Hello,

We watch forests and power lines for regional fire services. Hired helicopters cost too much to keep up all day, so we want our own battery-powered, fixed-wing surveillance aircraft, 100 a year.

It carries a day and thermal camera of 0.15 kg, which should see all round, from the horizon to straight down. It must loiter for 4 hours at 55 km/h. Take-off mass should be 9 kg. Rigged, it may span 3.3 m at most. Packed, no piece may be longer than 1.6 m, because it travels in the back of a pick-up. Two people rig it and change its battery with bare hands.

We already own the catapult. Its two forks push on a 10 mm round pin on each side of the body, with the pins' outer ends 204 mm apart, at 5 g. There is no runway. The aircraft comes down in a forest clearing without a run-out and flies again the same day, so nothing on board should feel more than 12 g. If the main battery fails in the air, it must still come down gently. It meets gusts of 4 g, and light rain.

This is a middle-priced working tool: cost matters, but not more than getting the aircraft back.

A small model-aircraft workshop will build it. They have neither the room nor the people to lay up laminates, so please don't count on that.

Please tell us plainly if any of this can't be met.

Regards,
Flight operations

The designer's answer:

**Four hours, a catapult and a clearing**

Endurance sets the battery, and the battery sets most of the rest. A pack of 42 lithium-ion cells holds 756 Wh and weighs 3.1 kg; over 4 hours that allows 189 W. When I add up all the pieces I get about 10.3 kg, not 9, so I size the structure for 10.3 kg. The catapult then pushes with 10.3 × 9.81 × 5 = 505 N. A 4 g gust lifts with 404 N, of which 189 N acts outboard of each wing root. Less 50 N for the wing's own weight, that leaves 140 N, which I place at 700 mm from the centre line.

Span is the cheapest way to save power. At 55 km/h the dynamic pressure is 143 Pa, and the least induced drag is 101² / (π × 143 × 3²) = 2.5 N. A 2 m wing would be easier to pack, but has 5.7 N, which costs 48 W more before propeller losses. Going from 3.0 to 3.3 m would save only 7 W, and make heavier wings. I take 3.0 m and a chord of 283 mm.

A propeller in the nose would turn in the camera's forward view: its tips would come down to z 17, while the lowered lenses reach z 22. So the propeller pushes. That puts the motor at the tail, and the battery must stand right behind the camera to balance it. Even so, the short nose needs about 0.4 kg of steel plates and discs. I accept that dead weight.

For the tail, a fin and tailplane would mean three panels to rig. Two panels raised 35° in a V do both jobs, stay clear of the ground, and are one part number. The autopilot mixes pitch and yaw.

**Getting down in one piece**

A belly landing needs a run-out, so the aircraft comes down under a 4 m² parachute. At 5 m/s it needs a drag area of 6.6 m². The flat wing gives about 1 m², so the canopy needs a drag coefficient of 1.4. A flat round canopy reaches only about 0.8 on its cloth area, and would let it sink at 6.3 m/s, so before release the canopy must grow to about 7 m² or be shown to reach 1.4. Crushable foam in the 45 mm deep belly well would stop it at 5² / (2 × 0.045), or 28 g. A vented airbag with 130 mm of stroke gives 9.8 g, or 10.8 g with gravity.

The opening shock, taken as 500 N until the supplier gives his figure, goes into an 8 mm bar of 7075 aluminium between two plywood side plates 76 mm apart: 500 × 76 / 4 = 9.5 N m, or 189 MPa. A second leg runs to the sleeve of the wings' rear locating tube, so that the aircraft hangs level.

A pusher's blades could cut the lines. The motor controller therefore brakes the propeller, the blades fold aft, and only then does a servo latch free the lid. A 9.9 V, 0.45 Ah backup battery keeps this chain alive: 4.5 Wh against 21 W at full load is 13 minutes before losses.

The camera ball is 80 mm across. Fixed at working height, it would hang 33 mm below the skids and strike the ground before them. So it slides 45 mm on two rods, driven by an M4 screw.

**Wings that come off at the root**

A one-piece wing can't be packed, so each panel slides onto a 20 × 2 mm tube of 7075 aluminium, with an 8 mm carbon tube behind it to stop it turning. Thumb screws drop into plain holes in the joiner's upper wall; the lower wall, in tension, stays whole. At the worst hole the gust gives 83 N m and about 240 MPa, half the yield strength. At the joiner's outer seat, 371 mm from the centre line, the spar takes over: 46 N m across caps 29.7 mm apart is 1,550 N, or 108 MPa in a 12 × 1.2 mm carbon strip, which bears over 600. Beyond the caps a 10 × 8 mm carbon tube carries the tip, at about 200 MPa.

**Skins without a lay-up room**

A carbon sandwich would be lighter, but the workshop can't make it. Steel injection moulds for skins over 1.2 m long won't pay at 100 a year. I use vacuum-formed ASA sheet, 1.45 mm on the body and 0.62 mm on the wing. The belly's flanks need 3° of draft to leave the tool. So thin a wing skin would buckle alone, so it is bonded to rigid foam, routed into cells to save mass. Frames, webs and most ribs are laser-cut 3 mm plywood; battery tray, turret deck and side plates slot into the frames. A filled adhesive takes up the scatter of the formed walls.

The small sculpted pieces, such as winglets, control surfaces, lids and the tail block, are sintered in PA12 with walls from 0.9 mm. Each closed room needs a hole to let the powder out. Aluminium goes where loads concentrate or fits are close, as in shafts, bars and the propeller drive. Sleeves are sawn from phenolic laminate tube.

**Moving parts**

I size the surfaces for twice the loiter speed, 572 Pa, with full pressure on the whole surface.

- Aileron: 572 × 0.333 × 0.055² / 2 = 0.29 N m. Its servo gives 0.4 continuously and 1.0 peak. The shorter flap, which lets the aircraft leave the catapult more slowly, needs less.
- Ruddervator: 572 × 0.273 × 0.043² / 2 = 0.14 N m against 0.15 continuous and 0.41 peak. The servos stay in the body, so the panels come off without wiring. A pin in a slot drives each surface and tolerates 0.6 mm of offset on a 7 mm crank. That can shift neutral by 5°, which the autopilot must trim.
- Propeller: 40 A through a 650 rpm/V motor gives 0.59 N m, within its 0.6 rating.
- Turret lift: the head weighs about 5 N, but the screw stands 46 mm from its axis, on bushes 24 mm apart. At a friction of 0.2 it needs 21 N; the drive gives 20 continuously and 45 peak. A stroke takes under 4 s, or about 8 s on the backup battery, so I accept the overload. But at a friction of 0.26 the rods would jam, so the lift is to be tested with dust and rain on them; if it sticks, it needs sealed ball bushes on hardened rods, as there is no room to set the bushes much further apart.
- Tilt: a 0.15 kg camera, 10 mm off balance, needs 0.015 N m of the motor's 0.025. Pan fights mainly inertia and friction, with 0.06; a slip ring lets it turn endlessly.
- Latch: the lid's spring presses with 4.8 N at 16 mm; at a friction of 0.3 that is 0.02 N m of 0.15.

Motors, servos, gimbal motors, radio, autopilot, parachute and airbag are bought.

**Leads, assembly and service**

Motor leads run down the left of the boom and servo leads down the right. Each wing's leads lie in channels in the foam and meet one blind-mate plug at the root.

The skeleton, with turret and parachute box, is bonded into the lower shell. Then come tail block, longerons and seam strips, and the upper shell closes it. Most of the avionics go in from below on a belly pan with six screws, and come out the same way. Wings are built on their lower skins. For a battery change, one thumb screw frees the hatch; strap and plug come off by hand.

**Check against the brief**

- Camera view: missed astern. Ahead, to the sides and straight down are clear, but behind the ball the chin fairing and the front skid hang below the lens axis. Near the horizon the aircraft must turn to look back. A clear view would take the turret 128 mm further down: at a lift coefficient of 0.83 the aircraft loiters about 6° nose-up, so the propeller's tips, 1,168 mm behind the ball at z 17, sink by 123 mm, while the lenses reach up to z 22. The turret's rods already end just under the hatch and leave no room for that, so please decide before release whether turning to look back will do.
- 4 hours at 55 km/h: to be tested. I estimate 160 W at 9 kg, and the extra mass eats into the margin to 189 W, which empties the pack. A reserve must be worked out first.
- Take-off mass of 9 kg: missed, at about 10.3 kg. Sheet skins and trim steel are the reasons. Even with no trim steel at all it would weigh 9.9 kg, so I have to ask you before release: can you accept 10.3 kg, and can your catapult push with 505 N instead of 441 N?
- Span: met, 3.0 m.
- Packed length: met. A wing with its winglet is 1.41 m, the body 1.33 m, or 1.40 m with its blades folded aft.
- Bare hands: met for wings, winglets, tail and battery. The propeller stays on. A spent airbag needs a hexagon key.
- Flying again the same day: to be tested. The parachute must be repacked and the spent airbag replaced.
- Catapult: the pins fit, as the ends of one 10 mm bar, 204 mm long. At 250 N a side and 54 mm from the side plate it sees 137 MPa. Its bonds are to be tested.
- Clearing without a run-out: the parachute needs none, but its drift in wind must be worked out against the clearing's size.
- 12 g at touchdown: to be tested. 10.8 g assumes an even push from the airbag and 5 m/s of sink. At 6.3 m/s it would be 16.6 g and missed, so the canopy comes first.
- Descent without the main battery: to be tested as a whole chain. The wing and tail servos have no backup supply: the height lost in the 8 s while the turret stows must be worked out before release.
- 4 g gust: spar and joiner hold on paper; the bonded wing is to be proof-loaded.
- Light rain: to be tested. The hatch has a seal, a tray roofs the avionics, and the belly drains.
- 100 a year without lay-up: no lay-up is needed, as carbon parts are bought. The workshop's hours for two aircraft a week aren't worked out yet.
- Cost: not costed; prices and hours are needed before release.

design.py (build123d, millimetres) builds the pieces and their assembly, and ends with product, the parts list, where each made piece names the folder of its shop programs. Its other words: bodies: what moves as one, the first standing still; joins: how the copies of a body hold; joints: a tree, each at 0 in the pose drawn; lifted: off the floor for this move; stops: copies that meet at the end of a range; loops: pins that close a linkage; couples: gears, screws, belts and cables; followers: pushed along until they touch; springs: their two ends; cables: drawn only; order: each copy with the way it comes from, and how far; show: about six seconds of the product at work; yearly: how many are made in a year; spec: the ratings, loads, sizes and flows of such a product; drives: what moves each axis; tools: tool points with their payload; balances: it walks, flies, swims or balances; tolerances: datums, sizes and fits that matter, by piece. Part 1 of 5:

FILE: design.py
"""UAS Korp: a battery-powered fixed-wing observation aircraft with a V-tail and a pusher propeller.

x runs aft from the nose, y along the right wing, z up from the sole of the front skid.
"""
import functools
import math
from bisect import bisect

from build123d import *


SIDES = (1, -1)  # right, left
PLY, BOND = 3, 0.15  # plywood, bond line
PRINT_WALL = 0.9
PILOT, LEAD_IN = 1.7, 0.8  # the hole for a 2.2 tapping screw; the chamfer on what is slid in by hand

# ---------------------------------------------------------------- fuselage
# Frames, rims and strips are bedded in a filled adhesive, which takes up the scatter of the formed wall.
SHELL = 1.45
CHINE_Z, NOSE_DROP, DROP_END, HULL_END = 160, 12, 120, 1232
# x, half width at the chine, half width of the deck, z of the deck's edge, of its crown, of the keel
HULL = [(0, 0, 0, 148, 148, 148), (10, 19, 12, 165, 170, 110), (40, 38, 26, 183, 191, 69), (120, 63, 42, 206, 214, 25),
        (230, 81, 49, 221, 228, 11), (360, 89, 48, 222, 228, 13), (480, 85, 45, 217, 222, 25), (600, 73, 42, 210, 215, 48),
        (720, 59, 37, 204, 209, 76), (870, 50, 30, 197, 202, 99), (1020, 44, 24, 190, 195, 109), (1130, 38, 21, 183, 187, 112),
        (HULL_END, 32, 18, 175, 178, 114)]
BELLY_FULLNESS, BELLY_DRAFT, CREASE_BLEND, RIM_GAP = 2.8, 0.12, 5, 0.1  # the flanks leave a raised tool with 3 degrees and more
# openings in the deck: x and half width, from front to back
HATCH = [(88, 27), (130, 37), (172, 43.5), (230, 44), (360, 43)]
HATCH_LOCK_X, LID_LOCK_X = 321, 736
HATCH_RIM, SEAL, SEAL_SQUEEZE = (5, 4, 1.2), 3, 1  # the rim's lap, its ledge and the ledge's thickness
HATCH_RIB, HATCH_RIB_Y = 3, 12.5  # the ribs' thickness, and the long ones' inner face
CROSS_RIBS = [(108, 10), (142, 14), (168, 16), (190, 16), (225, 16), (257, 16), (284, 12), (HATCH_LOCK_X, 11), (345, 11)]  # x, depth under the crown
CROSS_RIB_END = (38, 3)  # y and depth
TOP, PANEL_END = [(434, 40), (750, 31)], 522  # the top panel, and behind it the parachute's lid
BRIDLE_WAY = (370, 22)  # runs forward from the top panel, over the bridle's bar
OPENING_R, OPENING_GAP = 6, 0.4
NOSE_X, BAY_X, BATTERY_X, WING_X, CHUTE_X, BOOM_X = 72, 171, 308, 532, 727, 905  # front faces of the frames
TAIL_BLOCK_X, STRIP_T, STRIP_LAP, STRIP_X = 1098, 1, 10, (12, 374, 736, 1098)  # the strips behind the seam at the chine
LONGERON_X, LONGERON_W, LONGERON_Z = (165, TAIL_BLOCK_X - BOND), 9, 155.8
PLATE_Y, PLATE_Z, PLATE_TABS, TAB = 38, 112, (128, 180), 16  # inner face and lower edge of the side plates
DECK_Z, TRAY_Z, SHELF_Z, TAB_Y = 133, 46, 108, 22  # undersides of the shelves
RAIN_X, RAIN_Z, GNSS_X, GNSS_Z = 366, (181, 177), 476, 199  # the rain tray's front and its underside at both ends; the receiver on it
PAN_X, PAN_HALF, PAN_LEDGE, PAN_SCREWS, PAN_SCREW_Y = (318, 525), 52, (5, 11), (335, 421, 508), 46.5  # the opening in the belly
POST_X, POST_Y, INLET = (330, 448, 512), 30, (326, 346, 13, 16)  # under the avionics shelf; cooling air: x from, to, y, width
AIRBAG, BAG, BAG_GAP = Location((422, 0, 21.5), (0, -5.7, 0)), (120, 51, 45), 0.4  # under the centre of gravity
BAG_HOLES, BAG_LUG, BAG_SOCKET_AT, BAG_SOCKET = 132, (10, 2), (12, -14), (14, 8, 6)  # the lugs' width and thickness; the socket's reach into the pack
PACK, PACK_X, STRAP_W, HANDLE = (132, 76, 153), 241, 25, (82, 20, 19)  # 42 cells of size 21700
XT60, XT60_PITCH, PACK_PLUG_AT = (8.3, 15.7, 16), 7.2, (338, 28, 184)  # the battery's plug, under the hatch
BOARD, BOARD_X, BOARD_HOLES, SPACER_H = (126, 68, 1.6), sum(POST_X[:2]) / 2, (POST_X[1] - POST_X[0], 2 * POST_Y), 8
# on the board: 12 V, 5 V, right wing, left wing and tail; then the rescue rail's autopilot, latch, airbag, turret and motor brake
POWER_PLUG_X, SENSE_PLUG, BACKUP_PLUG, RAIL_PLUGS = 55, (-38, -10), (21, 6.6), [(-49, -27), (23, -27), (-23, 27), (-13, -27), (13, 27)]
RESCUE_PLUGS = [(18, -12), (42.5, -1), (43, -11), (41.5, 9), (49, 22.4)]
PILOT_X, PAD_PITCH, ESC_X, ESC_HOLES, RADIO_X, RADIO_HOLES = 484, 38, 435, 36, 359, 56
BACKUP, BACKUP_X, TIE_W = (30, 36, 19), 492, 5  # under the avionics shelf
# The plates are built in. Up to five discs, each worth 2 mm, bring the finished aircraft's centre of gravity to 30% of the mean chord
TRIM, TRIM_PLATES, TRIM_Y, TRIM_Z = (64, 46, 5), 2, 18, 117
DISC_D, DISCS, DISC_Z = 44, 3, 175
ARMING_AT, ARMING_D, ARMING_L = (345, 130), 18, 22  # on the right flank, ahead of the launch bar, so that the forks leave it behind
# The catapult's two forks push on the ends of a bar at the height of the centre of gravity, and its cradle carries the rear skid
LAUNCH_AT, LAUNCH_D, LAUNCH_HALF = (390, 144), 10, 102
SKIDS = [[(208, 30), (208, 11), (226, 0), (301, 0), (312, 10), (312, 30)], [(531, 70), (531, 30), (537, 12), (585, 15.5), (630, 54), (630, 70)]]
SKID_W, DRAINS, DRAIN_D, LIMBER_D = 20, [(285, 19), (539, 19)], 4, 10
FIN = [(730, 100), (730, 76), (787, 66), (920, 50), (958, 42), (974, 51), (1104, 106), (1104, 125)]
FIN_T, FOOT = 6, (5, 1.5)  # the flange round fin and skids
# parachute bay
BOX_X, BOX_Z, LATCH_AT, LATCH_R, LATCH_T, LATCH_TURN = 574, (98, 199), (544, 207), 16, 4.5, 80
CATCH_HALF, CATCH_RAMP, CATCH_LIP, CATCH_PLAY = 9, (6, 1.6), (12, 3), 0.3  # the lip begins so far from the latch's axis, and is so thick
LID_AXIS, LID_OPEN, LID_TONGUE_Z, LID_PIN_D, LID_CLIP_MOUTH = (757, 201.5), 45, 205.1, 3, 2.7
EJECTOR_AT, EJECTOR_TOP = (LATCH_AT[0] + LATCH_R + 8, 0), LATCH_AT[1] - CATCH_PLAY - CATCH_LIP[1]  # under the heel of the catch, just outside the latch's sweep
EJECTOR_SPRING, EJECTOR_GUIDE, EJECTOR_STROKE = (EJECTOR_TOP - 21.5, EJECTOR_TOP - 3.5), 14, 15
# The bridle has two legs: one of 500 is tied round a bar ahead of the centre of gravity, one of 520 round the locating sleeve behind it. They meet 22 ahead of it,
# which balances the air's push on wing and tail, so the aircraft hangs level. Stowed, they run aft side by side under the top panel
BRIDLE_BAR, BRIDLE_BAR_D, BRIDLE_D, BRIDLE_Y, BRIDLE_Z, BRIDLE_CHEEK = (382, 200), 8, 4, (-16.5, -12), 212, 8

# ---------------------------------------------------------------- wing: x from the leading edge, z from the chord
WING = Location((329, 0, 194), (0, 1.2, 0))
CHORD, ROOT_Y, TIP_Y, TAPER_Y, TIP_SWEEP = 283, 97, 1358, 1035, 62
UPPER, LOWER = 0.16, 0.066  # each side of the chord is half a four-digit section of this thickness
SKIN, SEAM = 0.62, 0.07
SKIN_Y, NOSE_THINNING = ROOT_Y + PLY, 0.7
HINGE_X, COVE = 228, 4.5
FLAP_Y, AILERON_Y, END_GAP = (490, 800), (1015, 1350), 1
FLAP_RANGE, AILERON_RANGE = (-5, 25), (-20, 20)
HINGE_PIN, PIN_DEPTH, PIN_SEAT, HINGE_BUSH, LINK_HOLE = 18, 10, 7, (2.03, 3.5, 3), 2.03
SPAR_X, SPAR_END, CAP, WEB_X = 84, 1021, (12, 1.2), 215.5
JOINER, JOINER_D, JOINER_HALF, SLEEVE_D, SLEEVE_END = (110, 6.5), 20, 390, 22, 400
JOINER_SCREW_Y = 18  # locates and clocks the joiner in the fuselage
DOWEL, DOWEL_D, DOWEL_HALF = (190, 4), 8, 125  # locating tube
TUBE, TUBE_D, TUBE_Y = (120, 5.5), 10, (795, 1400)  # outer spar
PLUG_AT, PLUG, PLUG_FLOAT = (152, 5), (32, 12, 14), 2
LOCK_Y, LOCK_Z, COLLAR_W, BOSS_D = (108, 371), 22.9, 16, 9
HINGE_RIBS, SHORT_RIBS, SHORT_END = (FLAP_Y[0] - PLY / 2, FLAP_Y[1] + PLY / 2, AILERON_Y[0] - PLY / 2), (805, 1005), 130
WEB_HOLES, CABLE_X, CABLE_Y, HOSE_X = (435, 545, 767, 860, 955), 204, 146, 110  # the leads turn aft at CABLE_Y and run out at CABLE_X
CORE_NOSE, CORE_R, CHANNEL, CHANNEL_Z = 2.5, 4.2, 12, 8.5  # the foam cores, and the channels in their undersides
CORE_WEB, CELL_L, CELL_W = 4, 170, (29, 24)  # the cores are cut into cells; their greatest width in the curved nose, and behind the spar
FLAP_SERVO_Y, AILERON_SERVO_Y, SERVO_X, ARM = 645, 1056, 172, 17
SERVO_LUGS, LUG_Y, COVER_X, COVER_HALF, COVER_SCREWS = (146, 182), 18, (136, 193), 37, (140.5, 188.5)
BAY_WALL, BAY_TOP, MODULE, MODULE_AT, BAY_WAY = 33.8, 11.5, (24, 9, 14), (165, 4), 29  # in the free half of a servo's bay
PROBE_Y, PROBE_Z, PROBE_D, PROBE_X = 767, 1.5, 4, (-34, 22)
LIGHT_Y, NOTCH = 1274, (3.5, 5)
WHIP_AT, WHIP_LEAN, WHIP_NUT, WHIP_GRIP, ANTENNA_AT, ANTENNA_Z = (107, 1324), 8, 5, 5, (28, 83), 19.5
WINGLET_LOCK, WINGLET_BOSS_Z, TONGUE_W, TONGUE_Z, TONGUE_L = (143, 1376), 17.8, 20, (1, 9.5), 28
# winglet: y, z, cant, leading edge, trailing edge, thickness above and below
WINGLET = [(TIP_Y + 0.3, 0, 0, TIP_SWEEP, CHORD, UPPER, LOWER), (1395, 0, 0, 78, 283, 0.15, 0.066), (1429, 1, 5, 102, 282, 0.135, 0.066),
           (1455, 7, 24, 133, 281, 0.11, 0.066), (1474, 22, 50, 168, 280, 0.09, 0.066), (1485, 46, 70, 200, 281, 0.08, 0.07),
           (1493, 76, 77, 229, 286, 0.08, 0.075), (1498, 102, 79, 252, 291, 0.08, 0.08), (1500, 112, 79, 266, 292, 0.08, 0.08)]
# root fairing: y, leading edge, trailing edge, drop of the trailing edge, growth in thickness
FAIRING = [(ROOT_Y - 0.2, 0, CHORD, 0, 0), (85, -1, 296, 1, 0.3), (72, -5, 322, 2, 1), (59, -12, 348, 4, 2.2), (46, -22, 377, 7, 4)]

# ---------------------------------------------------------------- tail: x as on the fuselage, y along the panel
TAIL_Z, DIHEDRAL = 151, 35
TAIL = {1: Location((0, 0, TAIL_Z), (DIHEDRAL, 0, 0)), -1: Location((0, 0, TAIL_Z), (180 - DIHEDRAL, 0, 0))}
TAIL_HINGE_X, TAIL_SWEEP, RUDDER_Y, RUDDER_RANGE = 1157, 11.5, (56, 331), (-25, 25)
TAIL_HINGE = Location((TAIL_HINGE_X, 0, 0), (0, 0, -TAIL_SWEEP))  # y along the hinge line
# y, leading edge, trailing edge, thickness
TAIL_ROWS = [(48, 1038, 1214, 17), (331, 1115, 1263, 12), (350, 1121, 1266, 11), (366, 1128, 1269, 9.5), (378, 1143, 1269, 7),
             (386, 1172, 1267, 4), (390, 1205, 1263, 1.5)]
TAIL_STUB = [(47.7, 1038, 1214, 17), (36, 1034, 1222, 24), (24, 1026, 1230, 34)]
STUB_SCREW_X, STUB_SCREW_Y, STUB_INSERT_Y = -38, 36.5, 26.5  # from the hinge line
SERVO_SLOT_AT, SERVO_SLOT, SERVO_SLOT_TURN = (1157.7, 27.5), (36.5, 7), -2.7  # in the shell under each stub
TAIL_ROD_X, TAIL_ROD_D, TAIL_ROD_Y = -55, 8, (-4, 255)  # from the hinge line
TAIL_TONGUE, TAIL_LOCK, TAIL_BOSS_Z = (-92, -72, 55, 6), (1086, 59), 9
MICRO_TOP, MICRO_LUGS, SHAFT_D, SHAFT_Y = 28, (-20, 8.5), 6, (38.2, 78.2)
SHAFT_FLAT, SHAFT_BUSH, SHAFT_BUSH_Y = (2.2, 10), (6.04, 7, 6), 50
RUDDER_TIP = RUDDER_Y[1] / math.cos(math.radians(TAIL_SWEEP))  # along the hinge line
TIP_BUSH_Y, TIP_PIN_Y = RUDDER_TIP + 0.3, RUDDER_TIP - END_GAP - PIN_DEPTH
CRANK_R, CRANK_T, CRANK_W, CRANK_PIN, SHAFT_OFFSET = 7, 3, 4, 10, 0.6  # the shaft may lie so far off the servo's axis, any way
DOG_Y, DOG_D, DOG_R, DOG_W, DOG_SEAT = (28.3, 34.6, 36.9), 8, 9, 5.4, 33.5  # foot, shoulder and top; hub; arm
DOG_SLOT, DOG_SLOT_R, DOG_LEAD = 2.04, 5.7, 0.5  # the slot's width, the centre of its round end, and its lead-in
LIP = 0.2  # both arms stand so much proud of their hubs, which are cut in another set-up
SPLINE_D, SPLINE_ROOT, SPLINE_TEETH, SPLINE_L = 4, 3.6, 25, 3.5  # the standard 25-tooth micro servo spline

# ---------------------------------------------------------------- propeller
THRUST_Z, FIREWALL_X, MOTOR_D, MOTOR_L, MOTOR_PCD, FIREWALL_PCD = 147, 1214, 42, 48, 25, 50
PROP_X, PROP_R, PROP_PITCH, PROP_ANGLE, PIVOT_R, BLADE_ROOT = 1292, 130, 178, 28, 19, 8
YOKE, DRIVE_PIN_R = (12, 16, 50), 5.5  # along the shaft, across, along the blades
PROP = Location((PROP_X, 0, THRUST_Z), (PROP_ANGLE, 0, 0))  # z along the upper blade
BLADE = [(30, 10, 6), (38, 19, 4), (50, 27, 3.2), (70, 26, 2.6), (95, 20, 1.9), (118, 12, 1.3), (PROP_R, 5, 0.9)]  # radius, chord, thickness

# ---------------------------------------------------------------- turret: from the centre of the ball
BALL_AT, BALL_R, BALL_HOLE = (124, 0, 52), 40, 88
CHIN_X, CHIN_SIZE, CHIN_RISE, CHIN_TOP = 133, (72, 54), 18, 60  # the blister round the ball: its middle, half length and width, height, upper edge
TURRET = Location(BALL_AT)
DRUM_HALF, YOKE_TOP, CARRIAGE_Z, BRACKET_Z, LIFT = 22.5, 48, 64, 94, 45
GUIDE_Y, GUIDE_D, LEAD_AT, LEAD_PITCH = 27, 5, (34, 31), 0.7
BUSH_D, BUSH_L, GUIDE_Z = 7, 8, (CARRIAGE_Z + 10, BRACKET_Z + 12)  # the guides' lower and upper ends
TILT_BEARING, CUP = (8, 16, 5), (19, 7)  # bearing 688, and the cup that holds it
NUT_D, NUT_L, NUT_FLANGE = 8, 10, (10, 1.5)
DAMPERS = [(x, side * y) for x, y in ((-27, 17), (17, 29)) for side in SIDES]  # under the hatch's opening
CONTROLLER_AT, HOME_X, HOME_Z = (34.5, -25), -14.5, 74  # the magnet that tells the controller that the turret is stowed
TILT_HOLES, PAN_ROTOR_HOLES, PAN_STATOR_HOLES = 10, 13.5, 20  # sides of the squares
CHEEK_SCREWS, CHEEK_PEGS, DRUM_SCREWS, CAMERA_SCREWS = (18, 43), (27, 36), [(0, 28), (0, -28), (28, 0)], [(-11, 11), (11, -11)]

# ---------------------------------------------------------------- lock screws
KNOB_D, KNOB_H, LOCK_L = 14, 6.5, 16
BARREL_D, BARREL_L, BARREL_BORE = 6, 11, 13  # of the lock nut


# ================================================================ features
def block(x, y, z, mode=Mode.ADD, at=Location()):
    """A box between these limits, on the piece being built."""
    with Locations(at * Pos(sum(x) / 2, sum(y) / 2, sum(z) / 2)):
        Box(abs(x[1] - x[0]), abs(y[1] - y[0]), abs(z[1] - z[0]), mode=mode)


def boss(d, start, end, mode=Mode.ADD, at=Location()):
    """A cylinder from one point to another, on the piece being built."""
    way = Vector(end) - Vector(start)
    with Locations(at * Plane(origin=start, z_dir=way).location):
        Cylinder(d / 2, way.length, align=(Align.CENTER, Align.CENTER, Align.MIN), mode=mode)


def bore(d, start, end, at=Location()):
    boss(d, start, end, Mode.SUBTRACT, at)


def both(half):
    return -half, half


def about(middle, size):
    return middle - size / 2, middle + size / 2


def corners(side):
    return [(u * side / 2, v * side / 2) for u in SIDES for v in SIDES]


def steps(start, end, count):
    return [start + (end - start) * k / count for k in range(count + 1)]


def curve(points):
    return Edge.make_spline([Vector(p) for p in points], parameters=list(range(len(points))))


def closed(*edges):
    """A wire through these edges in turn, with straight lines across the gaps."""
    links = [(a @ 1, b @ 0) for a, b in zip(edges, edges[1:] + edges[:1])]
    return Wire([e for edge, (a, b) in zip(edges, links) for e in ([edge, Edge.make_line(a, b)] if (a - b).length > 1e-4 else [edge])])


def fair(knots, values):
    """The natural cubic spline through these values: a draughtsman's batten."""
    n, h = len(knots), [b - a for a, b in zip(knots, knots[1:])]
    pivot, load, bend = [1.0] * n, [0.0] * n, [0.0] * n
    for i in range(1, n - 1):
        carry = h[i - 1] / pivot[i - 1] if i > 1 else 0
        pivot[i] = 2 * (h[i - 1] + h[i]) - carry * h[i - 1]
        load[i] = 6 * ((values[i + 1] - values[i]) / h[i] - (values[i] - values[i - 1]) / h[i - 1]) - carry * load[i - 1]
    for i in range(n - 2, 0, -1):
        bend[i] = (load[i] - h[i] * bend[i + 1]) / pivot[i]

    def at(s):
        i = min(max(bisect(knots, s) - 1, 0), n - 2)
        b = (s - knots[i]) / h[i]
        return (1 - b) * values[i] + b * values[i + 1] + (((1 - b) ** 3 - 1 + b) * bend[i] + (b ** 3 - b) * bend[i + 1]) * h[i] ** 2 / 6
    return at


def place(frame, point):
    """A point of a wing, tail or turret frame, in the aircraft's coordinates."""
    return tuple((frame * Pos(*point)).position)


def heading(frame, way):
    return tuple(Vector(place(frame, way)) - frame.position)


def seat(frame, point, way):
    """Where a screw, nut or pin stands: at this point of the frame, with its z that way."""
    return frame * Plane(origin=point, z_dir=way).location


# ================================================================ the fuselage's lines
BATTENS = [fair([math.sqrt(row[0]) for row in HULL], [row[k] for row in HULL]) for k in range(1, 6)]


def chine_z(x):
    return CHINE_Z - NOSE_DROP * max(1 - x / DROP_END, 0) ** 2


def belly(x, u):
    """A point under the chine; u runs from -1 at the left chine over the keel to 1."""
    width, _, _, _, keel = (batten(math.sqrt(x)) for batten in BATTENS)
    across, down = math.sin(u * math.pi / 2), math.cos(u * math.pi / 2)
    r = (abs(across) ** BELLY_FULLNESS + abs(down) ** BELLY_FULLNESS) ** (-1 / BELLY_FULLNESS)
    return x, width * r * across * (1 - BELLY_DRAFT * r * down), chine_z(x) - (chine_z(x) - keel) * r * down


def deck(x, u):
    """A point over the chine; u runs from the crown (0) over the deck (to -1), the crease and the right facet (to -3); to the left it is positive."""
    width, half, edge, crown, _ = (batten(math.sqrt(x)) for batten in BATTENS)
    rim, t = chine_z(x) + RIM_GAP * min(x, 1), abs(u)
    blend = CREASE_BLEND * half / math.hypot(half, 2 * CREASE_BLEND)
    share, down = 1 - blend / half, blend / math.hypot(width - half, edge - rim)
    a = (half * share, crown - (crown - edge) * share / (2 - share))
    b = (half + (width - half) * down, edge + (rim - edge) * down)
    if t <= 1:
        y, z = a[0] * t, crown + (a[1] - crown) * t * t
    elif t <= 2:
        y, z = ((2 - t) ** 2 * p + 2 * (2 - t) * (t - 1) * c + (t - 1) ** 2 * q for p, c, q in zip(a, (half, edge), b))
    else:
        y, z = (p + (q - p) * (t - 2) for p, q in zip(b, (width, rim)))
    return x, -math.copysign(y, u), z


def inset(surface, x, u, wall):
    """The point at station x that lies one wall inside the surface (outside, if negative)."""
    source = max(x - wall, 0.01) if x < 20 else x
    for _ in range(8 if wall else 0):
        point = Vector(surface(source, u))
        along, across = Vector(surface(source * 1.0001, u)) - point, Vector(surface(source, u + 1e-5)) - Vector(surface(source, u - 1e-5))
        normal = along.normalized().cross(across.normalized()).normalized()
        if abs(source + wall * normal.X - x) < 1e-4:
            break
        source = x - wall * normal.X
    return Vector(x, *tuple(point + normal * wall)[1:]) if wall else Vector(surface(x, u))


def hull_z(x, y, wall=0.0, surface=deck):
    """Height of the deck, or of the belly, at this place."""
    low, high = 0, 3 if surface is deck else 1
    for _ in range(20):
        u = (low + high) / 2
        low, high = (u, high) if abs(inset(surface, x, u, wall).Y) < abs(y) else (low, u)
    return inset(surface, x, u, wall).Z


def belly_edges(x, wall, reach=1):
    return [curve([inset(belly, x, u, wall) for u in steps(-reach, reach, 20)])]


def deck_edges(x, wall, reach=3):
    knots = (-reach, -2, -1, 1, 2, reach)
    return [curve([inset(deck, x, u, wall) for u in steps(a, b, 4)]) for a, b in zip(knots, knots[1:])]


def hull_outline(x, wall):
    """The whole section, with its corners at the chine clipped."""
    return closed(*belly_edges(x, wall, 0.985), *deck_edges(x, wall, 2.92))


@functools.cache
def half_hull(surface, wall=0.0, past=0.0, start=0.05, end=HULL_END):
    """The solid under or over the chine, one wall in; past: how far it runs on beyond the chine, with draft."""
    wires, up = [], 1 if surface is belly else -1
    for s in steps(math.sqrt(start - wall), math.sqrt(end - wall), max(round(math.sqrt(end) - math.sqrt(start)), 5)):
        edges = belly_edges(wall + s * s, wall, 0.99 if wall > 0 else 1) if surface is belly else deck_edges(wall + s * s, wall)
        if past:
            edges.append(Edge.make_line(*(Vector(p.X, p.Y * (1 + past / 1000), CHINE_Z + up * past) for p in (edges[-1] @ 1, edges[0] @ 0))))
        wires.append(closed(*edges))
    return Solid.make_loft(wires)


def deck_layer(outer, inner, start, end):
    """What lies between two depths under the deck."""
    return half_hull(deck, outer, 3, start, end).cut(half_hull(deck, inner, 5, start - 2, end + 2))


def belly_layer(outer, inner, start, end):
    return half_hull(belly, outer, 3, start, end).cut(half_hull(belly, inner, 5, start - 2, end + 2))


def belly_seat(x, y):
    """A place on the belly, with its z pointing out."""
    along, across = ((hull_z(x + u, y + v, 0, belly) - hull_z(x - u, y - v, 0, belly)) / 2 for u, v in ((1, 0), (0, 1)))
    return seat(Location(), (x, y, hull_z(x, y, 0, belly)), (along, across, -1))


def flank_seat(x, z):
    """A place on the right flank, with its z pointing out."""
    low, high = 0, 1
    for _ in range(20):
        u = (low + high) / 2
        low, high = (u, high) if belly(x, u)[2] < z else (low, u)
    point, along, up = (Vector(belly(x + a, u + b)) for a, b in ((0, 0), (0.1, 0), (0, 0.001)))
    return Plane(origin=point, x_dir=(along - point).normalized(), z_dir=(up - point).cross(along - point)).location


def chine_section(x, play):
    """An angle that lies against both shells, behind their seam on the right."""
    width, half, edge, _, keel = (batten(math.sqrt(x)) for batten in BATTENS)
    low, high = 1 - STRIP_LAP / (chine_z(x) - keel) / (math.pi / 2), STRIP_LAP / math.hypot(width - half - 3, edge - chine_z(x) - 4) - 3
    faces = []
    for wall in (SHELL + BOND + play, SHELL + BOND + STRIP_T + play):
        rim, top, side = inset(deck, x, -3, wall), inset(deck, x, high, wall), inset(belly, x, 1, wall).Y - 0.05
        corner = rim + (top - rim) * (rim.Y - side) / (rim.Y - top.Y)
        faces.append([inset(belly, x, low, wall), corner, top])
    return Wire.make_polygon(faces[0] + faces[1][::-1])


def chine_angle(start, end, play=0.0):
    return Solid.make_loft([chine_section(s * s, play) for s in steps(math.sqrt(start), math.sqrt(end), round(math.sqrt(end) - math.sqrt(start)) + 4)])


def pan_face(along, across):
    """The opening in the belly, grown by this much."""
    with BuildSketch() as sketch:
        with Locations((sum(PAN_X) / 2, 0)):
            RectangleRounded(PAN_X[1] - PAN_X[0] + 2 * along, 2 * (PAN_HALF + across), 8 + along)
    return sketch.sketch


def opening_face(rows, grow=0.0):
    points = [(x + grow * ((k == len(rows) - 1) - (k == 0)), half + grow) for k, (x, half) in enumerate(rows)]
    with BuildSketch(Plane.XY.offset(CHINE_Z + 20)) as sketch:
        Polygon(*[(x, -half) for x, half in points], *points[::-1], align=None)
        fillet(sketch.vertices().group_by(Axis.X)[0] + sketch.vertices().group_by(Axis.X)[-1], OPENING_R + grow)
    return sketch.sketch


def bridle_way(grow=0.0):
    """Lets a hand tie the bridle's front leg, and lets the leg stand upright on its bar."""
    front, half = BRIDLE_WAY
    return opening_face([(front, half), (TOP[0][0] + 3 * OPENING_R, half)], grow)


def servo_slot(side):
    """A tail servo comes out through it, once the stub is unscrewed."""
    with BuildSketch(Plane.XY.offset(CHINE_Z)) as sketch:
        with Locations((SERVO_SLOT_AT[0], side * SERVO_SLOT_AT[1])):
            RectangleRounded(*SERVO_SLOT, 1.6, rotation=side * SERVO_SLOT_TURN)
    return sketch.sketch


# ================================================================ aerofoils
def foil(f):
    """Half thickness of a four-digit section of unit thickness, at this share of its chord."""
    return 5 * (0.2969 * math.sqrt(f) - 0.126 * f - 0.3516 * f ** 2 + 0.2843 * f ** 3 - 0.1036 * f ** 4)


def foil_side(nose, tail, depth, edge, wall=0.0, count=16):
    """Points (x, height) from the leading to the trailing edge, one wall in; edge: the height left at the trailing edge."""
    def outer(t):
        return Vector(nose + (tail - nose) * t * t, depth * foil(t * t) + edge * t * t)
    points = []
    for t in steps(0, 1, count):
        way = (outer(t + 1e-4) - outer(t)).normalized() if t else Vector(0, 1)
        points.append(outer(t) + Vector(way.Y, -way.X) * wall)
    return [(p.X, p.Y) for p in points[:-1]] + [(tail, edge - wall)]


def foil_outline(nose, tail, above, below, edge, wall=0.0, droop=0.0):
    """A closed section in the XZ plane; a room inside it ends where it would grow thinner than 1.2."""
    if wall > 0:
        end = max(f for f in steps(0.3, 1, 140) if (above + below) * foil(f) + 2 * edge * f >= 2 * wall + 1.2)
        sides = [[(nose + 2 * wall + (end * (tail - nose) - 2 * wall) * t * t, (depth * foil(end * t * t) + edge * end * t * t) - wall * min(3 * t, 1))
                  for t in steps(0, 1, 16)] for depth in (above, below)]
    else:
        sides = [foil_side(nose, tail, depth, edge, wall) for depth in (above, below)]
    top, bottom = ([(x, 0, up * z - droop * ((x - nose) / (tail - nose)) ** 3) for x, z in side] for up, side in zip(SIDES, sides))
    return closed(curve(top[::-1]), curve(bottom))


def sweep_back(y):
    return TIP_SWEEP * (max(abs(y) - TAPER_Y, 0) / (TIP_Y - TAPER_Y)) ** 2


def skin_z(x, y, up, wall=0.0):
    """Height of the wing's upper (1) or lower (-1) surface, one wall in."""
    chord = CHORD - sweep_back(y)

    def height(at):
        f = (at - sweep_back(y)) / chord
        return SEAM + (UPPER if up > 0 else LOWER) * chord * foil(f) + SKIN * f
    return up * (height(x) - wall * math.hypot(1, (height(x + 0.01) - height(x)) / 0.01))


def skin_edge(y, up, wall=0.0):
    """The skin's section, one wall in. Round the nose the sheet is drawn thinner, and a bead of adhesive fills the room up to the core."""
    depth = (UPPER if up > 0 else LOWER) * (CHORD - sweep_back(y))
    thin, full = (foil_side(sweep_back(y), CHORD, depth, SKIN, wall * share, 32) for share in (NOSE_THINNING, 1))
    return curve([(x, y, up * (SEAM + z)) for x, z in thin[:6] + full[6:]])


def wing_outline(y, start, end, wall=SKIN + BOND):
    """The room between the skins from x = start to end, in the XZ plane."""
    xs = [sweep_back(y) + t * t for t in steps(math.sqrt(start - sweep_back(y)), math.sqrt(end - sweep_back(y)), 14)]
    return closed(curve([(x, 0, skin_z(x, y, 1, wall)) for x in xs]), curve([(x, 0, skin_z(x, y, -1, wall)) for x in xs[::-1]]))


def wing_slice(y, half, grow):
    """A short length of the wing about y, grown on all sides."""
    wires = []
    for at in steps(y - half, y + half, 2):
        chord = CHORD - sweep_back(at)
        wires.append(Pos(0, at, 0) * foil_outline(sweep_back(at), CHORD, UPPER * chord, LOWER * chord, SKIN, -grow - SEAM))
    return Solid.make_loft(wires)


HINGE_Z = round((skin_z(HINGE_X, 0, 1) + skin_z(HINGE_X, 0, -1)) / 2, 1)
RIB_END, INSIDE = 268, SKIN + BOND
CAP_Z = (skin_z(SPAR_X, 0, -1, INSIDE), skin_z(SPAR_X, 0, 1, INSIDE))  # outer faces of the spar caps
WHIP_Z = skin_z(*WHIP_AT, 1) + 0.2
COVER_Z = {x: skin_z(x, 0, -1) - 0.6 for x in COVER_SCREWS}
HATCH_LOCK_Z, LID_LOCK_Z = (round(deck(x, 0)[2] + 0.6, 1) for x in (HATCH_LOCK_X, LID_LOCK_X))
BRIDGE_Z = HATCH_LOCK_Z - 8
ARMING = flank_seat(*ARMING_AT)
JOINER_AT, DOWEL_AT, WIRES_AT = (place(WING, (x, 0, z))[::2] for x, z in (JOINER, DOWEL, PLUG_AT))
COAX_AT = place(WING, (ANTENNA_AT[0], 0, 0))[::2]
# holes through the upper shell under each root fairing and tail stub
FAIRING_HOLES = [(JOINER_AT, SLEEVE_D + 0.2), (DOWEL_AT, DOWEL_D + 2.2), (WIRES_AT, 10), (COAX_AT, 6)]
STUB_HOLES = [(TAIL_ROD_X, TAIL_ROD_D + 0.5), (STUB_SCREW_X, 4)]
PAN_SEATS = [belly_seat(x, side * PAN_SCREW_Y) for x in PAN_SCREWS for side in SIDES]
POSTS = [(x, side * POST_Y) for x in POST_X for side in SIDES]
LEDGE_DEPTH = SHELL + SEAL - SEAL_SQUEEZE  # under the deck, of the face that carries the hatch's seal
RIM_DEPTH = LEDGE_DEPTH + HATCH_RIM[2]


# ================================================================ fuselage: shells and covers
def make_lower_shell():
    x, z = LAUNCH_AT
    with BuildPart() as shell:
        add(half_hull(belly))
        add(half_hull(belly, SHELL, 3, SHELL + 0.05, HULL_END + 2), mode=Mode.SUBTRACT)
        with BuildSketch():
            add(pan_face(0, 0))
            with Locations(BALL_AT[:2]):
                Circle(BALL_HOLE / 2)
            with Locations(DRAINS):
                Circle(DRAIN_D / 2)
        extrude(amount=90, mode=Mode.SUBTRACT)
        bore(ARMING_D + 0.2, (0, 0, -10), (0, 0, 10), ARMING)
        bore(LAUNCH_D + 0.2, (x, -100, z), (x, 100, z))
    return shell.part


def make_upper_shell():
    with BuildPart() as shell:
        add(half_hull(deck))
        add(half_hull(deck, SHELL, NOSE_DROP + 5, SHELL + 0.05, HULL_END + 2), mode=Mode.SUBTRACT)
        for face in (opening_face(HATCH), opening_face(TOP), bridle_way(), *[servo_slot(side) for side in SIDES]):
            extrude(face, amount=60, mode=Mode.SUBTRACT)
        for (x, z), d in FAIRING_HOLES:
            bore(d, (x, -100, z), (x, 100, z))
        for side in SIDES:
            for x, d in STUB_HOLES:
                bore(d, (x, 10, 0), (x, 60, 0), TAIL[side] * TAIL_HINGE)
    return shell.part


def opposite(make):
    """The left-hand piece of a right-hand one."""
    with BuildPart() as left:
        add(make())
        mirror(about=Plane.XZ, mode=Mode.REPLACE)
    return left.part


def chine_strip(k):
    """Bonded in the lower shell, it locates the upper one and makes their seam a lap joint"""
    with BuildPart() as strip:
        add(chine_angle(STRIP_X[k], STRIP_X[k + 1] - 2 * BOND))
    return strip.part


def make_right_front_strip():
    return chine_strip(0)


def make_right_middle_strip():
    return chine_strip(1)


def make_right_rear_strip():
    return chine_strip(2)


def make_left_front_strip():
    return opposite(make_right_front_strip)


def make_left_middle_strip():
    return opposite(make_right_middle_strip)


def make_left_rear_strip():
    return opposite(make_right_rear_strip)


def deck_cover(rows, depth=SHELL, inward=OPENING_GAP):
    """The piece of deck that fills an opening."""
    return deck_layer(0, depth, rows[0][0] - 4, rows[-1][0] + 4) & Solid.extrude(opening_face(rows, -inward).face(), (0, 0, 60))


def hatch_band(outer, inner, top, bottom):
    """A band round the hatch's opening, between two distances from its edge and two depths under the deck."""
    band = opening_face(HATCH, outer).face().cut(opening_face(HATCH, inner).face())
    return deck_layer(top, bottom, HATCH[0][0] - 14, HATCH[-1][0] + 14) & Solid.extrude(band.face(), (0, 0, 60))


def make_hatch_rim():
    """Bonded under the deck; its ledge carries the seal"""
    lap, ledge, _ = HATCH_RIM
    with BuildPart() as rim:
        add(hatch_band(lap, -ledge, SHELL + BOND, RIM_DEPTH))
        add(hatch_band(0, -ledge - 1, 0.7, LEDGE_DEPTH), mode=Mode.SUBTRACT)
    return rim.part


def make_hatch_seal():
    """Drawn at its free height; the hatch squeezes it by a quarter to a third"""
    with BuildPart() as seal:
        add(hatch_band(-0.7, -0.7 - SEAL, LEDGE_DEPTH - SEAL, LEDGE_DEPTH))
    return seal.part


def make_battery_hatch():
    """Its tongue hooks under the rim, and bears on it. Cross ribs carry the seal's push to two deep ribs, which run from the tongue past the lock screw,
    on either side of the battery's handle"""
    front, back = HATCH[0][0] + HATCH_RIM[1], HATCH[-1][0] - HATCH_RIM[1]
    pack_top, (last, last_depth) = TRAY_Z + PLY + PACK[2], CROSS_RIBS[-1]
    outer, (half, shallow) = HATCH_RIB_Y + HATCH_RIB, CROSS_RIB_END
    with BuildPart() as ribs:
        for x, depth in CROSS_RIBS:
            right = [(outer + 1, hull_z(x, 0) - depth), (half, hull_z(x, half) - shallow), (half, 240)]
            with BuildSketch(Plane.YZ.offset(x)):
                Polygon(*right, *[(-y, z) for y, z in right[::-1]], align=None)
            extrude(amount=HATCH_RIB / 2, both=True)
        extrude(opening_face(HATCH, -HATCH_RIM[1] - 1), amount=60, mode=Mode.INTERSECT)
        block(about(PACK_X, HANDLE[0]), both(HATCH_RIB_Y), (pack_top, pack_top + HANDLE[2] + 1.5), Mode.SUBTRACT)  # room for the handle
        block(about(HATCH_LOCK_X, KNOB_D), both(KNOB_D / 2), (pack_top, BRIDGE_Z + 0.5), Mode.SUBTRACT)  # and for the bridge
        with BuildSketch(Plane.XZ.offset(HATCH_RIB_Y), Plane.XZ.offset(-outer)):
            Polygon((front + 2, 240), (front + 2, pack_top - 1), (BAY_X, pack_top + 3), (BATTERY_X - 24, pack_top + 3), (BATTERY_X - 3, pack_top + 13),
                    (last, hull_z(last, 0) - last_depth - 1), (last, 240), align=None)
        extrude(amount=HATCH_RIB)
        block((front + 0.6, front + 4), both(HATCH_RIB_Y + 1), (hull_z(front + 4, 0, RIM_DEPTH + 1.5), 240))
        add(half_hull(deck, 0.7, 3, front - 16, back + 4), mode=Mode.INTERSECT)
    with BuildPart() as tongue:
        block((front - 4, front + 4.5), both(11.5), (190, 240))
        add(deck_layer(RIM_DEPTH, RIM_DEPTH + 2.2, front - 16, front + 12), mode=Mode.INTERSECT)
    with BuildPart() as hatch:
        add(deck_cover(HATCH))
        add(ribs.part)
        add(tongue.part)
        boss(KNOB_D - 2, (HATCH_LOCK_X, 0, BRIDGE_Z), (HATCH_LOCK_X, 0, HATCH_LOCK_Z))
        bore(4.5, (HATCH_LOCK_X, 0, 200), (HATCH_LOCK_X, 0, 240))
    return hatch.part


def bridle_eye(x, y):
    """A lug under a cover, through which the bridle's front leg runs."""
    block((x - 2, x + 2), (y - 5, y + 5), (BRIDLE_Z - 5, 240))
    bore(BRIDLE_D + 1.5, (x - 3, y, BRIDLE_Z), (x + 3, y, BRIDLE_Z))


def make_top_panel():
    """A radio-clear window over the satellite receiver. It stands on the two sleeves, with two tongues under the deck and a lip under the lid;
    once the lid has gone, the bridle throws it off and keeps it by its eye."""
    front = TOP[0][0]
    with BuildPart() as window:
        add(deck_cover(TOP, 2))
        block((PANEL_END - OPENING_GAP / 2, TOP[-1][0]), both(50), (190, 240), Mode.SUBTRACT)
    with BuildPart() as lips:
        for side in SIDES:
            block((front - 3, front + 6), (side * (BRIDLE_WAY[1] + 2), side * (BRIDLE_WAY[1] + 11)), (200, 240))
        block((PANEL_END - 6, PANEL_END + 5), both(30), (200, 240))
        add(deck_layer(SHELL + 0.3, 3.2, front - 10, PANEL_END + 10), mode=Mode.INTERSECT)
    with BuildPart() as feet:
        for (x, z), d in ((JOINER_AT, SLEEVE_D), (DOWEL_AT, DOWEL_D + 2)):
            for side in SIDES:
                block((x - 2.5, x + 2), (side * 26, side * 29), (z + d / 2, 240))
        bridle_eye(PANEL_END - 16, BRIDLE_Y[0])
        add(half_hull(deck, 1, 3, front - 10, PANEL_END + 10), mode=Mode.INTERSECT)
    with BuildPart() as panel:
        add([window.part, lips.part, feet.part])
    return panel.part


def make_bridle_cover():
    """Stands on the bridle's bar and the centre sleeve, with a tongue under the deck and a lip under the top panel; it goes with that panel"""
    (front, half), back = BRIDLE_WAY, TOP[0][0]
    with BuildPart() as cover:
        extrude(bridle_way(-OPENING_GAP), amount=60)
        block((back, back + 30), both(half), (170, 250), Mode.SUBTRACT)
        add(deck_layer(0, 2, front - 10, back + 20), mode=Mode.INTERSECT)
    with BuildPart() as tongues:
        block((front - 3, front + 6), both(half - OPENING_R - 1), (200, 240))
        block((back - 7, back - 0.5), both(half - 3), (200, 240))
        add(deck_layer(SHELL + 0.3, 3.2, front - 10, back + 20), mode=Mode.INTERSECT)
    with BuildPart() as lip:
        block((back - 7, JOINER_AT[0] + 2.5), both(half - 3), (200, 240))
        add(deck_layer(2.3, 3.8, front - 10, back + 20), mode=Mode.INTERSECT)
    with BuildPart() as feet:
        for side in SIDES:
            block(about(BRIDLE_BAR[0], 4), (side * (half - 5), side * (half - 2)), (BRIDLE_BAR[1] + BRIDLE_BAR_D / 2, 240))
        bridle_eye(back - 16, 0)
        add(half_hull(deck, 1, 3, front - 10, back + 20), mode=Mode.INTERSECT)
    with BuildPart() as heels:
        for side in SIDES:
            block(about(JOINER_AT[0], 4), (side * 8, side * 11), (JOINER_AT[1] + SLEEVE_D / 2, 240))
        add(half_hull(deck, 3, 3, front - 10, back + 20), mode=Mode.INTERSECT)
    with BuildPart() as whole:
        add([cover.part, tongues.part, lip.part, feet.part, heels.part])
    return whole.part


def make_parachute_lid():
    """The latch rides up a ramp onto the lip of its catch, and draws it down. The ejector pushes on the catch's heel, so that the shut lid lies flat.
    When the latch lets go, the ejector lifts the lid's front edge into the air, which swings it up and tears it off; it drags out the pilot chute"""
    (x, z), (reach, thick) = LATCH_AT, CATCH_LIP
    root, lip = x + LATCH_R + 3, z - CATCH_PLAY
    with BuildPart() as ribs:
        for side in SIDES:
            block((x + 24, CHUTE_X - 9), (side * 20, side * 21.2), (190, 240))
        add(deck_layer(0.7, 4.2, x, CHUTE_X), mode=Mode.INTERSECT)
    with BuildPart() as catch:
        top = hull_z(root + 10, CATCH_HALF, 0.6)
        with BuildSketch(Plane.XZ):
            Polygon((x + reach, lip - thick), (root + 10, lip - thick), (root + 10, top), (root, top), (root, lip), (x + reach, lip), align=None)
        extrude(amount=CATCH_HALF, both=True)
        with BuildSketch(Plane.YZ.offset(x)):
            Polygon((CATCH_HALF - CATCH_RAMP[0], lip), (CATCH_HALF, lip - CATCH_RAMP[1]), (CATCH_HALF, lip), align=None)
        extrude(amount=root - x, mode=Mode.SUBTRACT)
    with BuildPart() as lid:
        add(deck_cover([TOP[0], (TOP[1][0] - 1.4, TOP[1][1])]))  # more play behind, where it swings
        block((TOP[0][0], PANEL_END + OPENING_GAP / 2), both(50), (190, 240), Mode.SUBTRACT)
        add([ribs.part, catch.part])
        # the boss of the lock screw is square underneath, and keyed between the tongue's ribs
        boss(KNOB_D - 4, (LID_LOCK_X, 0, LID_TONGUE_Z + 1.9), (LID_LOCK_X, 0, LID_LOCK_Z))
        block((LID_LOCK_X - 5, LID_LOCK_X + 6), both(4), (LID_TONGUE_Z, LID_TONGUE_Z + 2.3))
        bore(4.5, (LID_LOCK_X, 0, 200), (LID_LOCK_X, 0, 240))
    return lid.part


def keel_piece(outline, thick, edge, wall, ribs):
    """A hollow fin or skid, with a foot that is bonded to the belly; ribs: where they stand."""
    front, back = outline[0][0], outline[-1][0]
    with BuildPart() as foot:
        with BuildSketch():
            with Locations(((front + back) / 2, 0)):
                RectangleRounded(back - front + 6, thick + 2 * FOOT[0], 7)
        extrude(amount=120)
        add(half_hull(belly, -0.1 - FOOT[1], 0, front - 12, back + 12), mode=Mode.INTERSECT)
    with BuildPart() as piece:
        with BuildSketch(Plane.XZ) as side:
            Polygon(*outline, align=None)
            fillet(side.vertices().filter_by(lambda v: v.Y < outline[1][1] + 4), 10)
        extrude(amount=thick / 2, both=True)
        fillet(piece.edges().filter_by(lambda e: abs(e.center().Y) > 1), edge)
        add(foot.part)
        with BuildSketch(Plane.XZ):
            add(side.sketch_local)
            offset(amount=-3, kind=Kind.INTERSECTION)
            with Locations([(x, 60) for x in ribs]):
                Rectangle(wall + 0.3, 140, mode=Mode.SUBTRACT)
        extrude(amount=thick / 2 - wall, both=True, mode=Mode.SUBTRACT)
        add(half_hull(belly, -0.1, 0, front - 10, back + 10), mode=Mode.SUBTRACT)
    return piece.part


def make_ventral_fin():
    return keel_piece(FIN, FIN_T, FIN_T / 2 - 0.5, PRINT_WALL, (840, 900, 960, 1020))


def make_front_skid():
    """The aircraft settles on the two skids, each of which touches under a frame, with the chin and the fin clear of the ground"""
    return keel_piece(SKIDS[0], SKID_W, 2.5, 1.6, (250, 280))


def make_rear_skid():
    return keel_piece(SKIDS[1], SKID_W, 2.5, 1.6, (560, 590))


def make_chin_collar():
    """Fairs the ball into the belly."""
    def point(x, u):
        _, y, z = belly(x, u)
        rise = CHIN_RISE * (1 - ((x - CHIN_X) / CHIN_SIZE[0]) ** 2 - (y / CHIN_SIZE[1]) ** 2)
        return x, y * (1 + rise / 90), z - rise * math.cos(u * math.pi / 2)
    with BuildPart() as collar:
        add(Solid.make_loft([closed(curve([point(x, u) for u in steps(-0.65, 0.65, 16)])) for x in steps(CHIN_X - CHIN_SIZE[0] - 5, CHIN_X + CHIN_SIZE[0] + 5, 10)]))
        add(half_hull(belly, -0.1, 0, 30, 250), mode=Mode.SUBTRACT)
        with BuildSketch():
            with Locations((CHIN_X, 0)):
                Ellipse(CHIN_SIZE[0] - 3, CHIN_SIZE[1] - 1)
            with Locations(BALL_AT[:2]):
                Circle(BALL_HOLE / 2, mode=Mode.SUBTRACT)
        extrude(amount=CHIN_TOP, mode=Mode.INTERSECT)
    return collar.part


def make_belly_rim():
    """Bonded in the shell and between two frames; the pan is screwed against it"""
    with BuildPart() as rim:
        extrude(pan_face(PAN_X[0] - BATTERY_X - PLY - BOND, 10), amount=100)
        extrude(pan_face(-PAN_LEDGE[0], -PAN_LEDGE[1]), amount=100, mode=Mode.SUBTRACT)
        add(belly_layer(SHELL + BOND, SHELL + 2, BATTERY_X - 10, WING_X + 10), mode=Mode.INTERSECT)
        for at in PAN_SEATS:
            boss(8.5, (0, 0, -2.4), (0, 0, -7), at=at)
            bore(4, (0, 0, 0), (0, 0, -8), at)
    return rim.part

def make_belly_pan():
    """Six screws let it down with all the avionics. It has the cooling air's inlets, and a well into which the airbag is screwed from below"""
    long, wide, high = BAG[0] / 2 + BAG_GAP, BAG[1] / 2 + BAG_GAP, BAG[2] + BAG_GAP
    lug, seat_z = BAG_LUG[0] / 2 + BAG_GAP, BAG_LUG[1]
    with BuildPart() as inside:
        block(both(long + 1.2), both(wide + 1.2), (-20, high + 1.4), at=AIRBAG)
        block(both(BAG_HOLES / 2 + lug + 1.2), both(lug + 1.2), (-20, seat_z + 7), at=AIRBAG)
        for side in SIDES:
            block((POST_X[0], POST_X[-1]), (side * (wide + 0.1), side * (wide + 1.1)), (0, 56))
        for x, y in POSTS:
            boss(7, (x, y, 0), (x, y, SHELF_Z - 9))
            boss(8, (x, y, SHELF_Z - 9), (x, y, SHELF_Z))
            bore(4, (x, y, SHELF_Z - 7), (x, y, SHELF_Z))
        add(half_hull(belly, 0.7, 3, BATTERY_X, WING_X), mode=Mode.INTERSECT)
    with BuildPart() as pan:
        extrude(pan_face(-OPENING_GAP, -OPENING_GAP), amount=100)
        add(belly_layer(0, SHELL + BOND, BATTERY_X - 10, WING_X + 10), mode=Mode.INTERSECT)
        add(inside.part)
        block(both(long), both(wide), (-20, high), Mode.SUBTRACT, AIRBAG)
        block(both(BAG_HOLES / 2 + lug), both(lug), (-20, seat_z), Mode.SUBTRACT, AIRBAG)
        for side in SIDES:
            bore(4, (side * BAG_HOLES / 2, 0, seat_z), (side * BAG_HOLES / 2, 0, seat_z + 5.5), AIRBAG)
        block(both(BAG_SOCKET[0] / 2 + BOND), both(BAG_SOCKET[1] / 2 + BOND), (high - 1, high + 2), Mode.SUBTRACT, AIRBAG * Pos(*BAG_SOCKET_AT))
        for at in PAN_SEATS:
            boss(7, (0, 0, -1), (0, 0, 0.2), at=at)
            bore(3.4, (0, 0, -3), (0, 0, 1), at)
        with BuildSketch():
            with Locations([(sum(INLET[:2]) / 2, side * INLET[2]) for side in SIDES]):
                RectangleRounded(INLET[1] - INLET[0], INLET[3], 5)
        extrude(amount=30, mode=Mode.SUBTRACT)
    return pan.part


def make_airbag():
    """Packed, with its flap underneath. It fills as the parachute opens, and vents over 130 mm of stroke: a touchdown at 5 m/s gives about 10 g.
    Two screws from below change it; its plug lies off centre in its top, so it goes in one way only"""
    long, wide, deep = BAG_SOCKET
    with BuildPart() as pack:
        add(module(*BAG))
        with BuildSketch():
            SlotCenterToCenter(BAG_HOLES, BAG_LUG[0])
            with GridLocations(BAG_HOLES, 0, 2, 1):
                Circle(1.7, mode=Mode.SUBTRACT)
        extrude(amount=BAG_LUG[1])
        with BuildSketch(Plane.XY.offset(BAG[2] - deep)):
            with Locations(BAG_SOCKET_AT):
                Rectangle(long + 2 * BAG_GAP, wide + 2 * BAG_GAP)
        extrude(amount=deep, mode=Mode.SUBTRACT)
        chamfer(pack.faces().sort_by(Axis.Z)[-1].edges(), LEAD_IN)
    return pack.part


def make_airbag_socket():
    """From the underside of its flange, which lies on the well's roof"""
    long, wide, deep = BAG_SOCKET
    with BuildPart() as socket:
        block(both(long / 2), both(wide / 2), (-deep - BAG_GAP - 1.4, 6))
        chamfer(socket.faces().sort_by(Axis.Z)[0].edges(), LEAD_IN)
        block(both(long / 2 + 3), both(wide / 2 + 3), (0, 1.5))
    return socket.part


def make_launch_bar():
    with BuildPart() as bar:
        add(tube(LAUNCH_D, 0, 2 * LAUNCH_HALF))
        chamfer(bar.edges().filter_by(GeomType.CIRCLE), LEAD_IN)
    return bar.part


def make_rain_tray():
    """Roofs the avionics under the top panel's open seams, drains aft through the wing frame, and carries the satellite receiver.
    Cheeks on its floor keep the bridle's two loops on the centre line"""
    (high, low), back, half = RAIN_Z, WING_X - BOND, PLATE_Y - BOND

    def in_floor(x):
        return high + (low - high) * (x - RAIN_X) / (back - RAIN_X) + 0.5
    with BuildPart() as tray:
        with BuildSketch(Plane.XZ):
            Polygon((RAIN_X, high), (back, low), (back, high + 6), (RAIN_X + 1, high + 6), (RAIN_X + 1, high + 28), (RAIN_X, high + 28), align=None)
        extrude(amount=half, both=True)
        block((back - 1, back + 7), (-16, -4), (low, low + 4))
        with BuildSketch(Plane.XZ):
            Polygon((RAIN_X + 1, high + 1), (back - 1, low + 1), (back - 1, high + 30), (RAIN_X + 1, high + 30), align=None)
        extrude(amount=half - 1, both=True, mode=Mode.SUBTRACT)
        block((back - 2, back + 8), (-15, -5), (low + 1, high + 8), Mode.SUBTRACT)
        block((GNSS_X - 18, GNSS_X + 18), both(18), (in_floor(GNSS_X), GNSS_Z))
        block((GNSS_X - 17, GNSS_X + 17), both(17), (low - 1, GNSS_Z - 1), Mode.SUBTRACT)
        bore(12, (GNSS_X, 0, low), (GNSS_X, 0, GNSS_Z))
        for (x, z), d in ((BRIDLE_BAR, BRIDLE_BAR_D), (DOWEL_AT, DOWEL_D + 2)):
            with BuildSketch(Plane.XZ.offset(BRIDLE_CHEEK), Plane.XZ.offset(-BRIDLE_CHEEK - 1.2)):
                with Locations((x, z)):
                    Circle(d / 2 + 3)
                    Rectangle(d + 6, z - in_floor(x), align=(Align.CENTER, Align.MAX))
                    Circle(d / 2 + 0.5, mode=Mode.SUBTRACT)
            extrude(amount=1.2)
    return tray.part


# ================================================================ fuselage: plywood skeleton
def inside_strip(x, down):
    """Half width inside the chine strips and their bond line, so far under the chine."""
    return inset(belly, x, 1 - down / (chine_z(x) - BATTENS[-1](math.sqrt(x))) / (math.pi / 2), SHELL + STRIP_T + 2 * BOND).Y


def longeron_y(x):
    """Outer edge of the longerons."""
    return inside_strip(x, CHINE_Z - LONGERON_Z) - 0.05


def frame(x, windows, slots=(), holes=()):
    """A cross frame with its front face at x = 0. windows: y, z, width, height; slots take tabs; holes: y, z, d."""
    station = x if x < 400 else x + PLY
    bond = BOND if x > BAY_X else 0.04  # in the nose the hull draws away from the square-cut edge, and leaves a wedge for the adhesive
    with BuildPart() as plate:
        extrude(Pos(-station, 0, 0) * Face(hull_outline(station, SHELL + bond)), amount=PLY, dir=(1, 0, 0))
        with BuildSketch(Plane.YZ):
            for y, z, width, height in windows:
                with Locations((y, z)):
                    RectangleRounded(width, height, min(width, height, 30) * 0.4)
            for y, z, width, height in slots:
                with Locations((y, z)):
                    Rectangle(width + BOND, height + BOND)
            for y, z, d in holes:
                with Locations((y, z)):
                    Circle(d / 2)
            # notches for the chine strips and the longerons
            for y, z in ((inside_strip(station, STRIP_LAP) - 0.2, chine_z(x) - STRIP_LAP - 0.6), (longeron_y(station) - LONGERON_W - 0.2, LONGERON_Z)):
                with Locations([(side * (y + 15), z + 25) for side in SIDES]):
                    Rectangle(30, 50)
        extrude(amount=PLY, mode=Mode.SUBTRACT)
    return plate.part


def shelf_slots(z):
    return [(side * TAB_Y, z + PLY / 2, TAB, PLY) for side in SIDES]


PLATE_SLOTS = [(side * (PLATE_Y + PLY / 2), z, PLY, TAB) for side in SIDES for z in PLATE_TABS]


def under_rim(x):
    """Cuts a frame down to pass under the hatch's rim."""
    return 0, round(hull_z(x, HATCH[3][1] + HATCH_RIM[0], RIM_DEPTH + 0.5), 1) + 20, 200, 40


def make_nose_frame():
    return frame(NOSE_X, [(0, 85, 44, 36)], shelf_slots(DECK_Z), [(side * TRIM_Y, TRIM_Z, 4.5) for side in SIDES] + [(0, DISC_Z, 5.5)])


def make_bay_frame():
    return frame(BAY_X, [(0, 169, 56, 46), (0, 92, 56, 64), (-54, 144, 16, 11)] + [(side * 48, 112, 18, 44) for side in SIDES],
                 shelf_slots(DECK_Z) + shelf_slots(TRAY_Z) + [under_rim(BAY_X)])


def make_battery_frame():
    """The battery's lead lies in an open notch, so that it lifts out with the pack."""
    return frame(BATTERY_X, [(0, 153, 56, 60), (0, 82, 56, 46), (PACK_PLUG_AT[1], 224, 14, 28)] + [(side * 61, 122, 24, 54) for side in SIDES],
                 shelf_slots(TRAY_Z) + PLATE_SLOTS + [under_rim(BATTERY_X)])


def make_wing_frame():
    return frame(WING_X, [(0, 72, 64, 40), (0, 182, 50, 22), (sum(BRIDLE_Y) / 2, BRIDLE_Z + 6, 14, 20)] + [(side * 56, 130, 18, 36) for side in SIDES], PLATE_SLOTS)
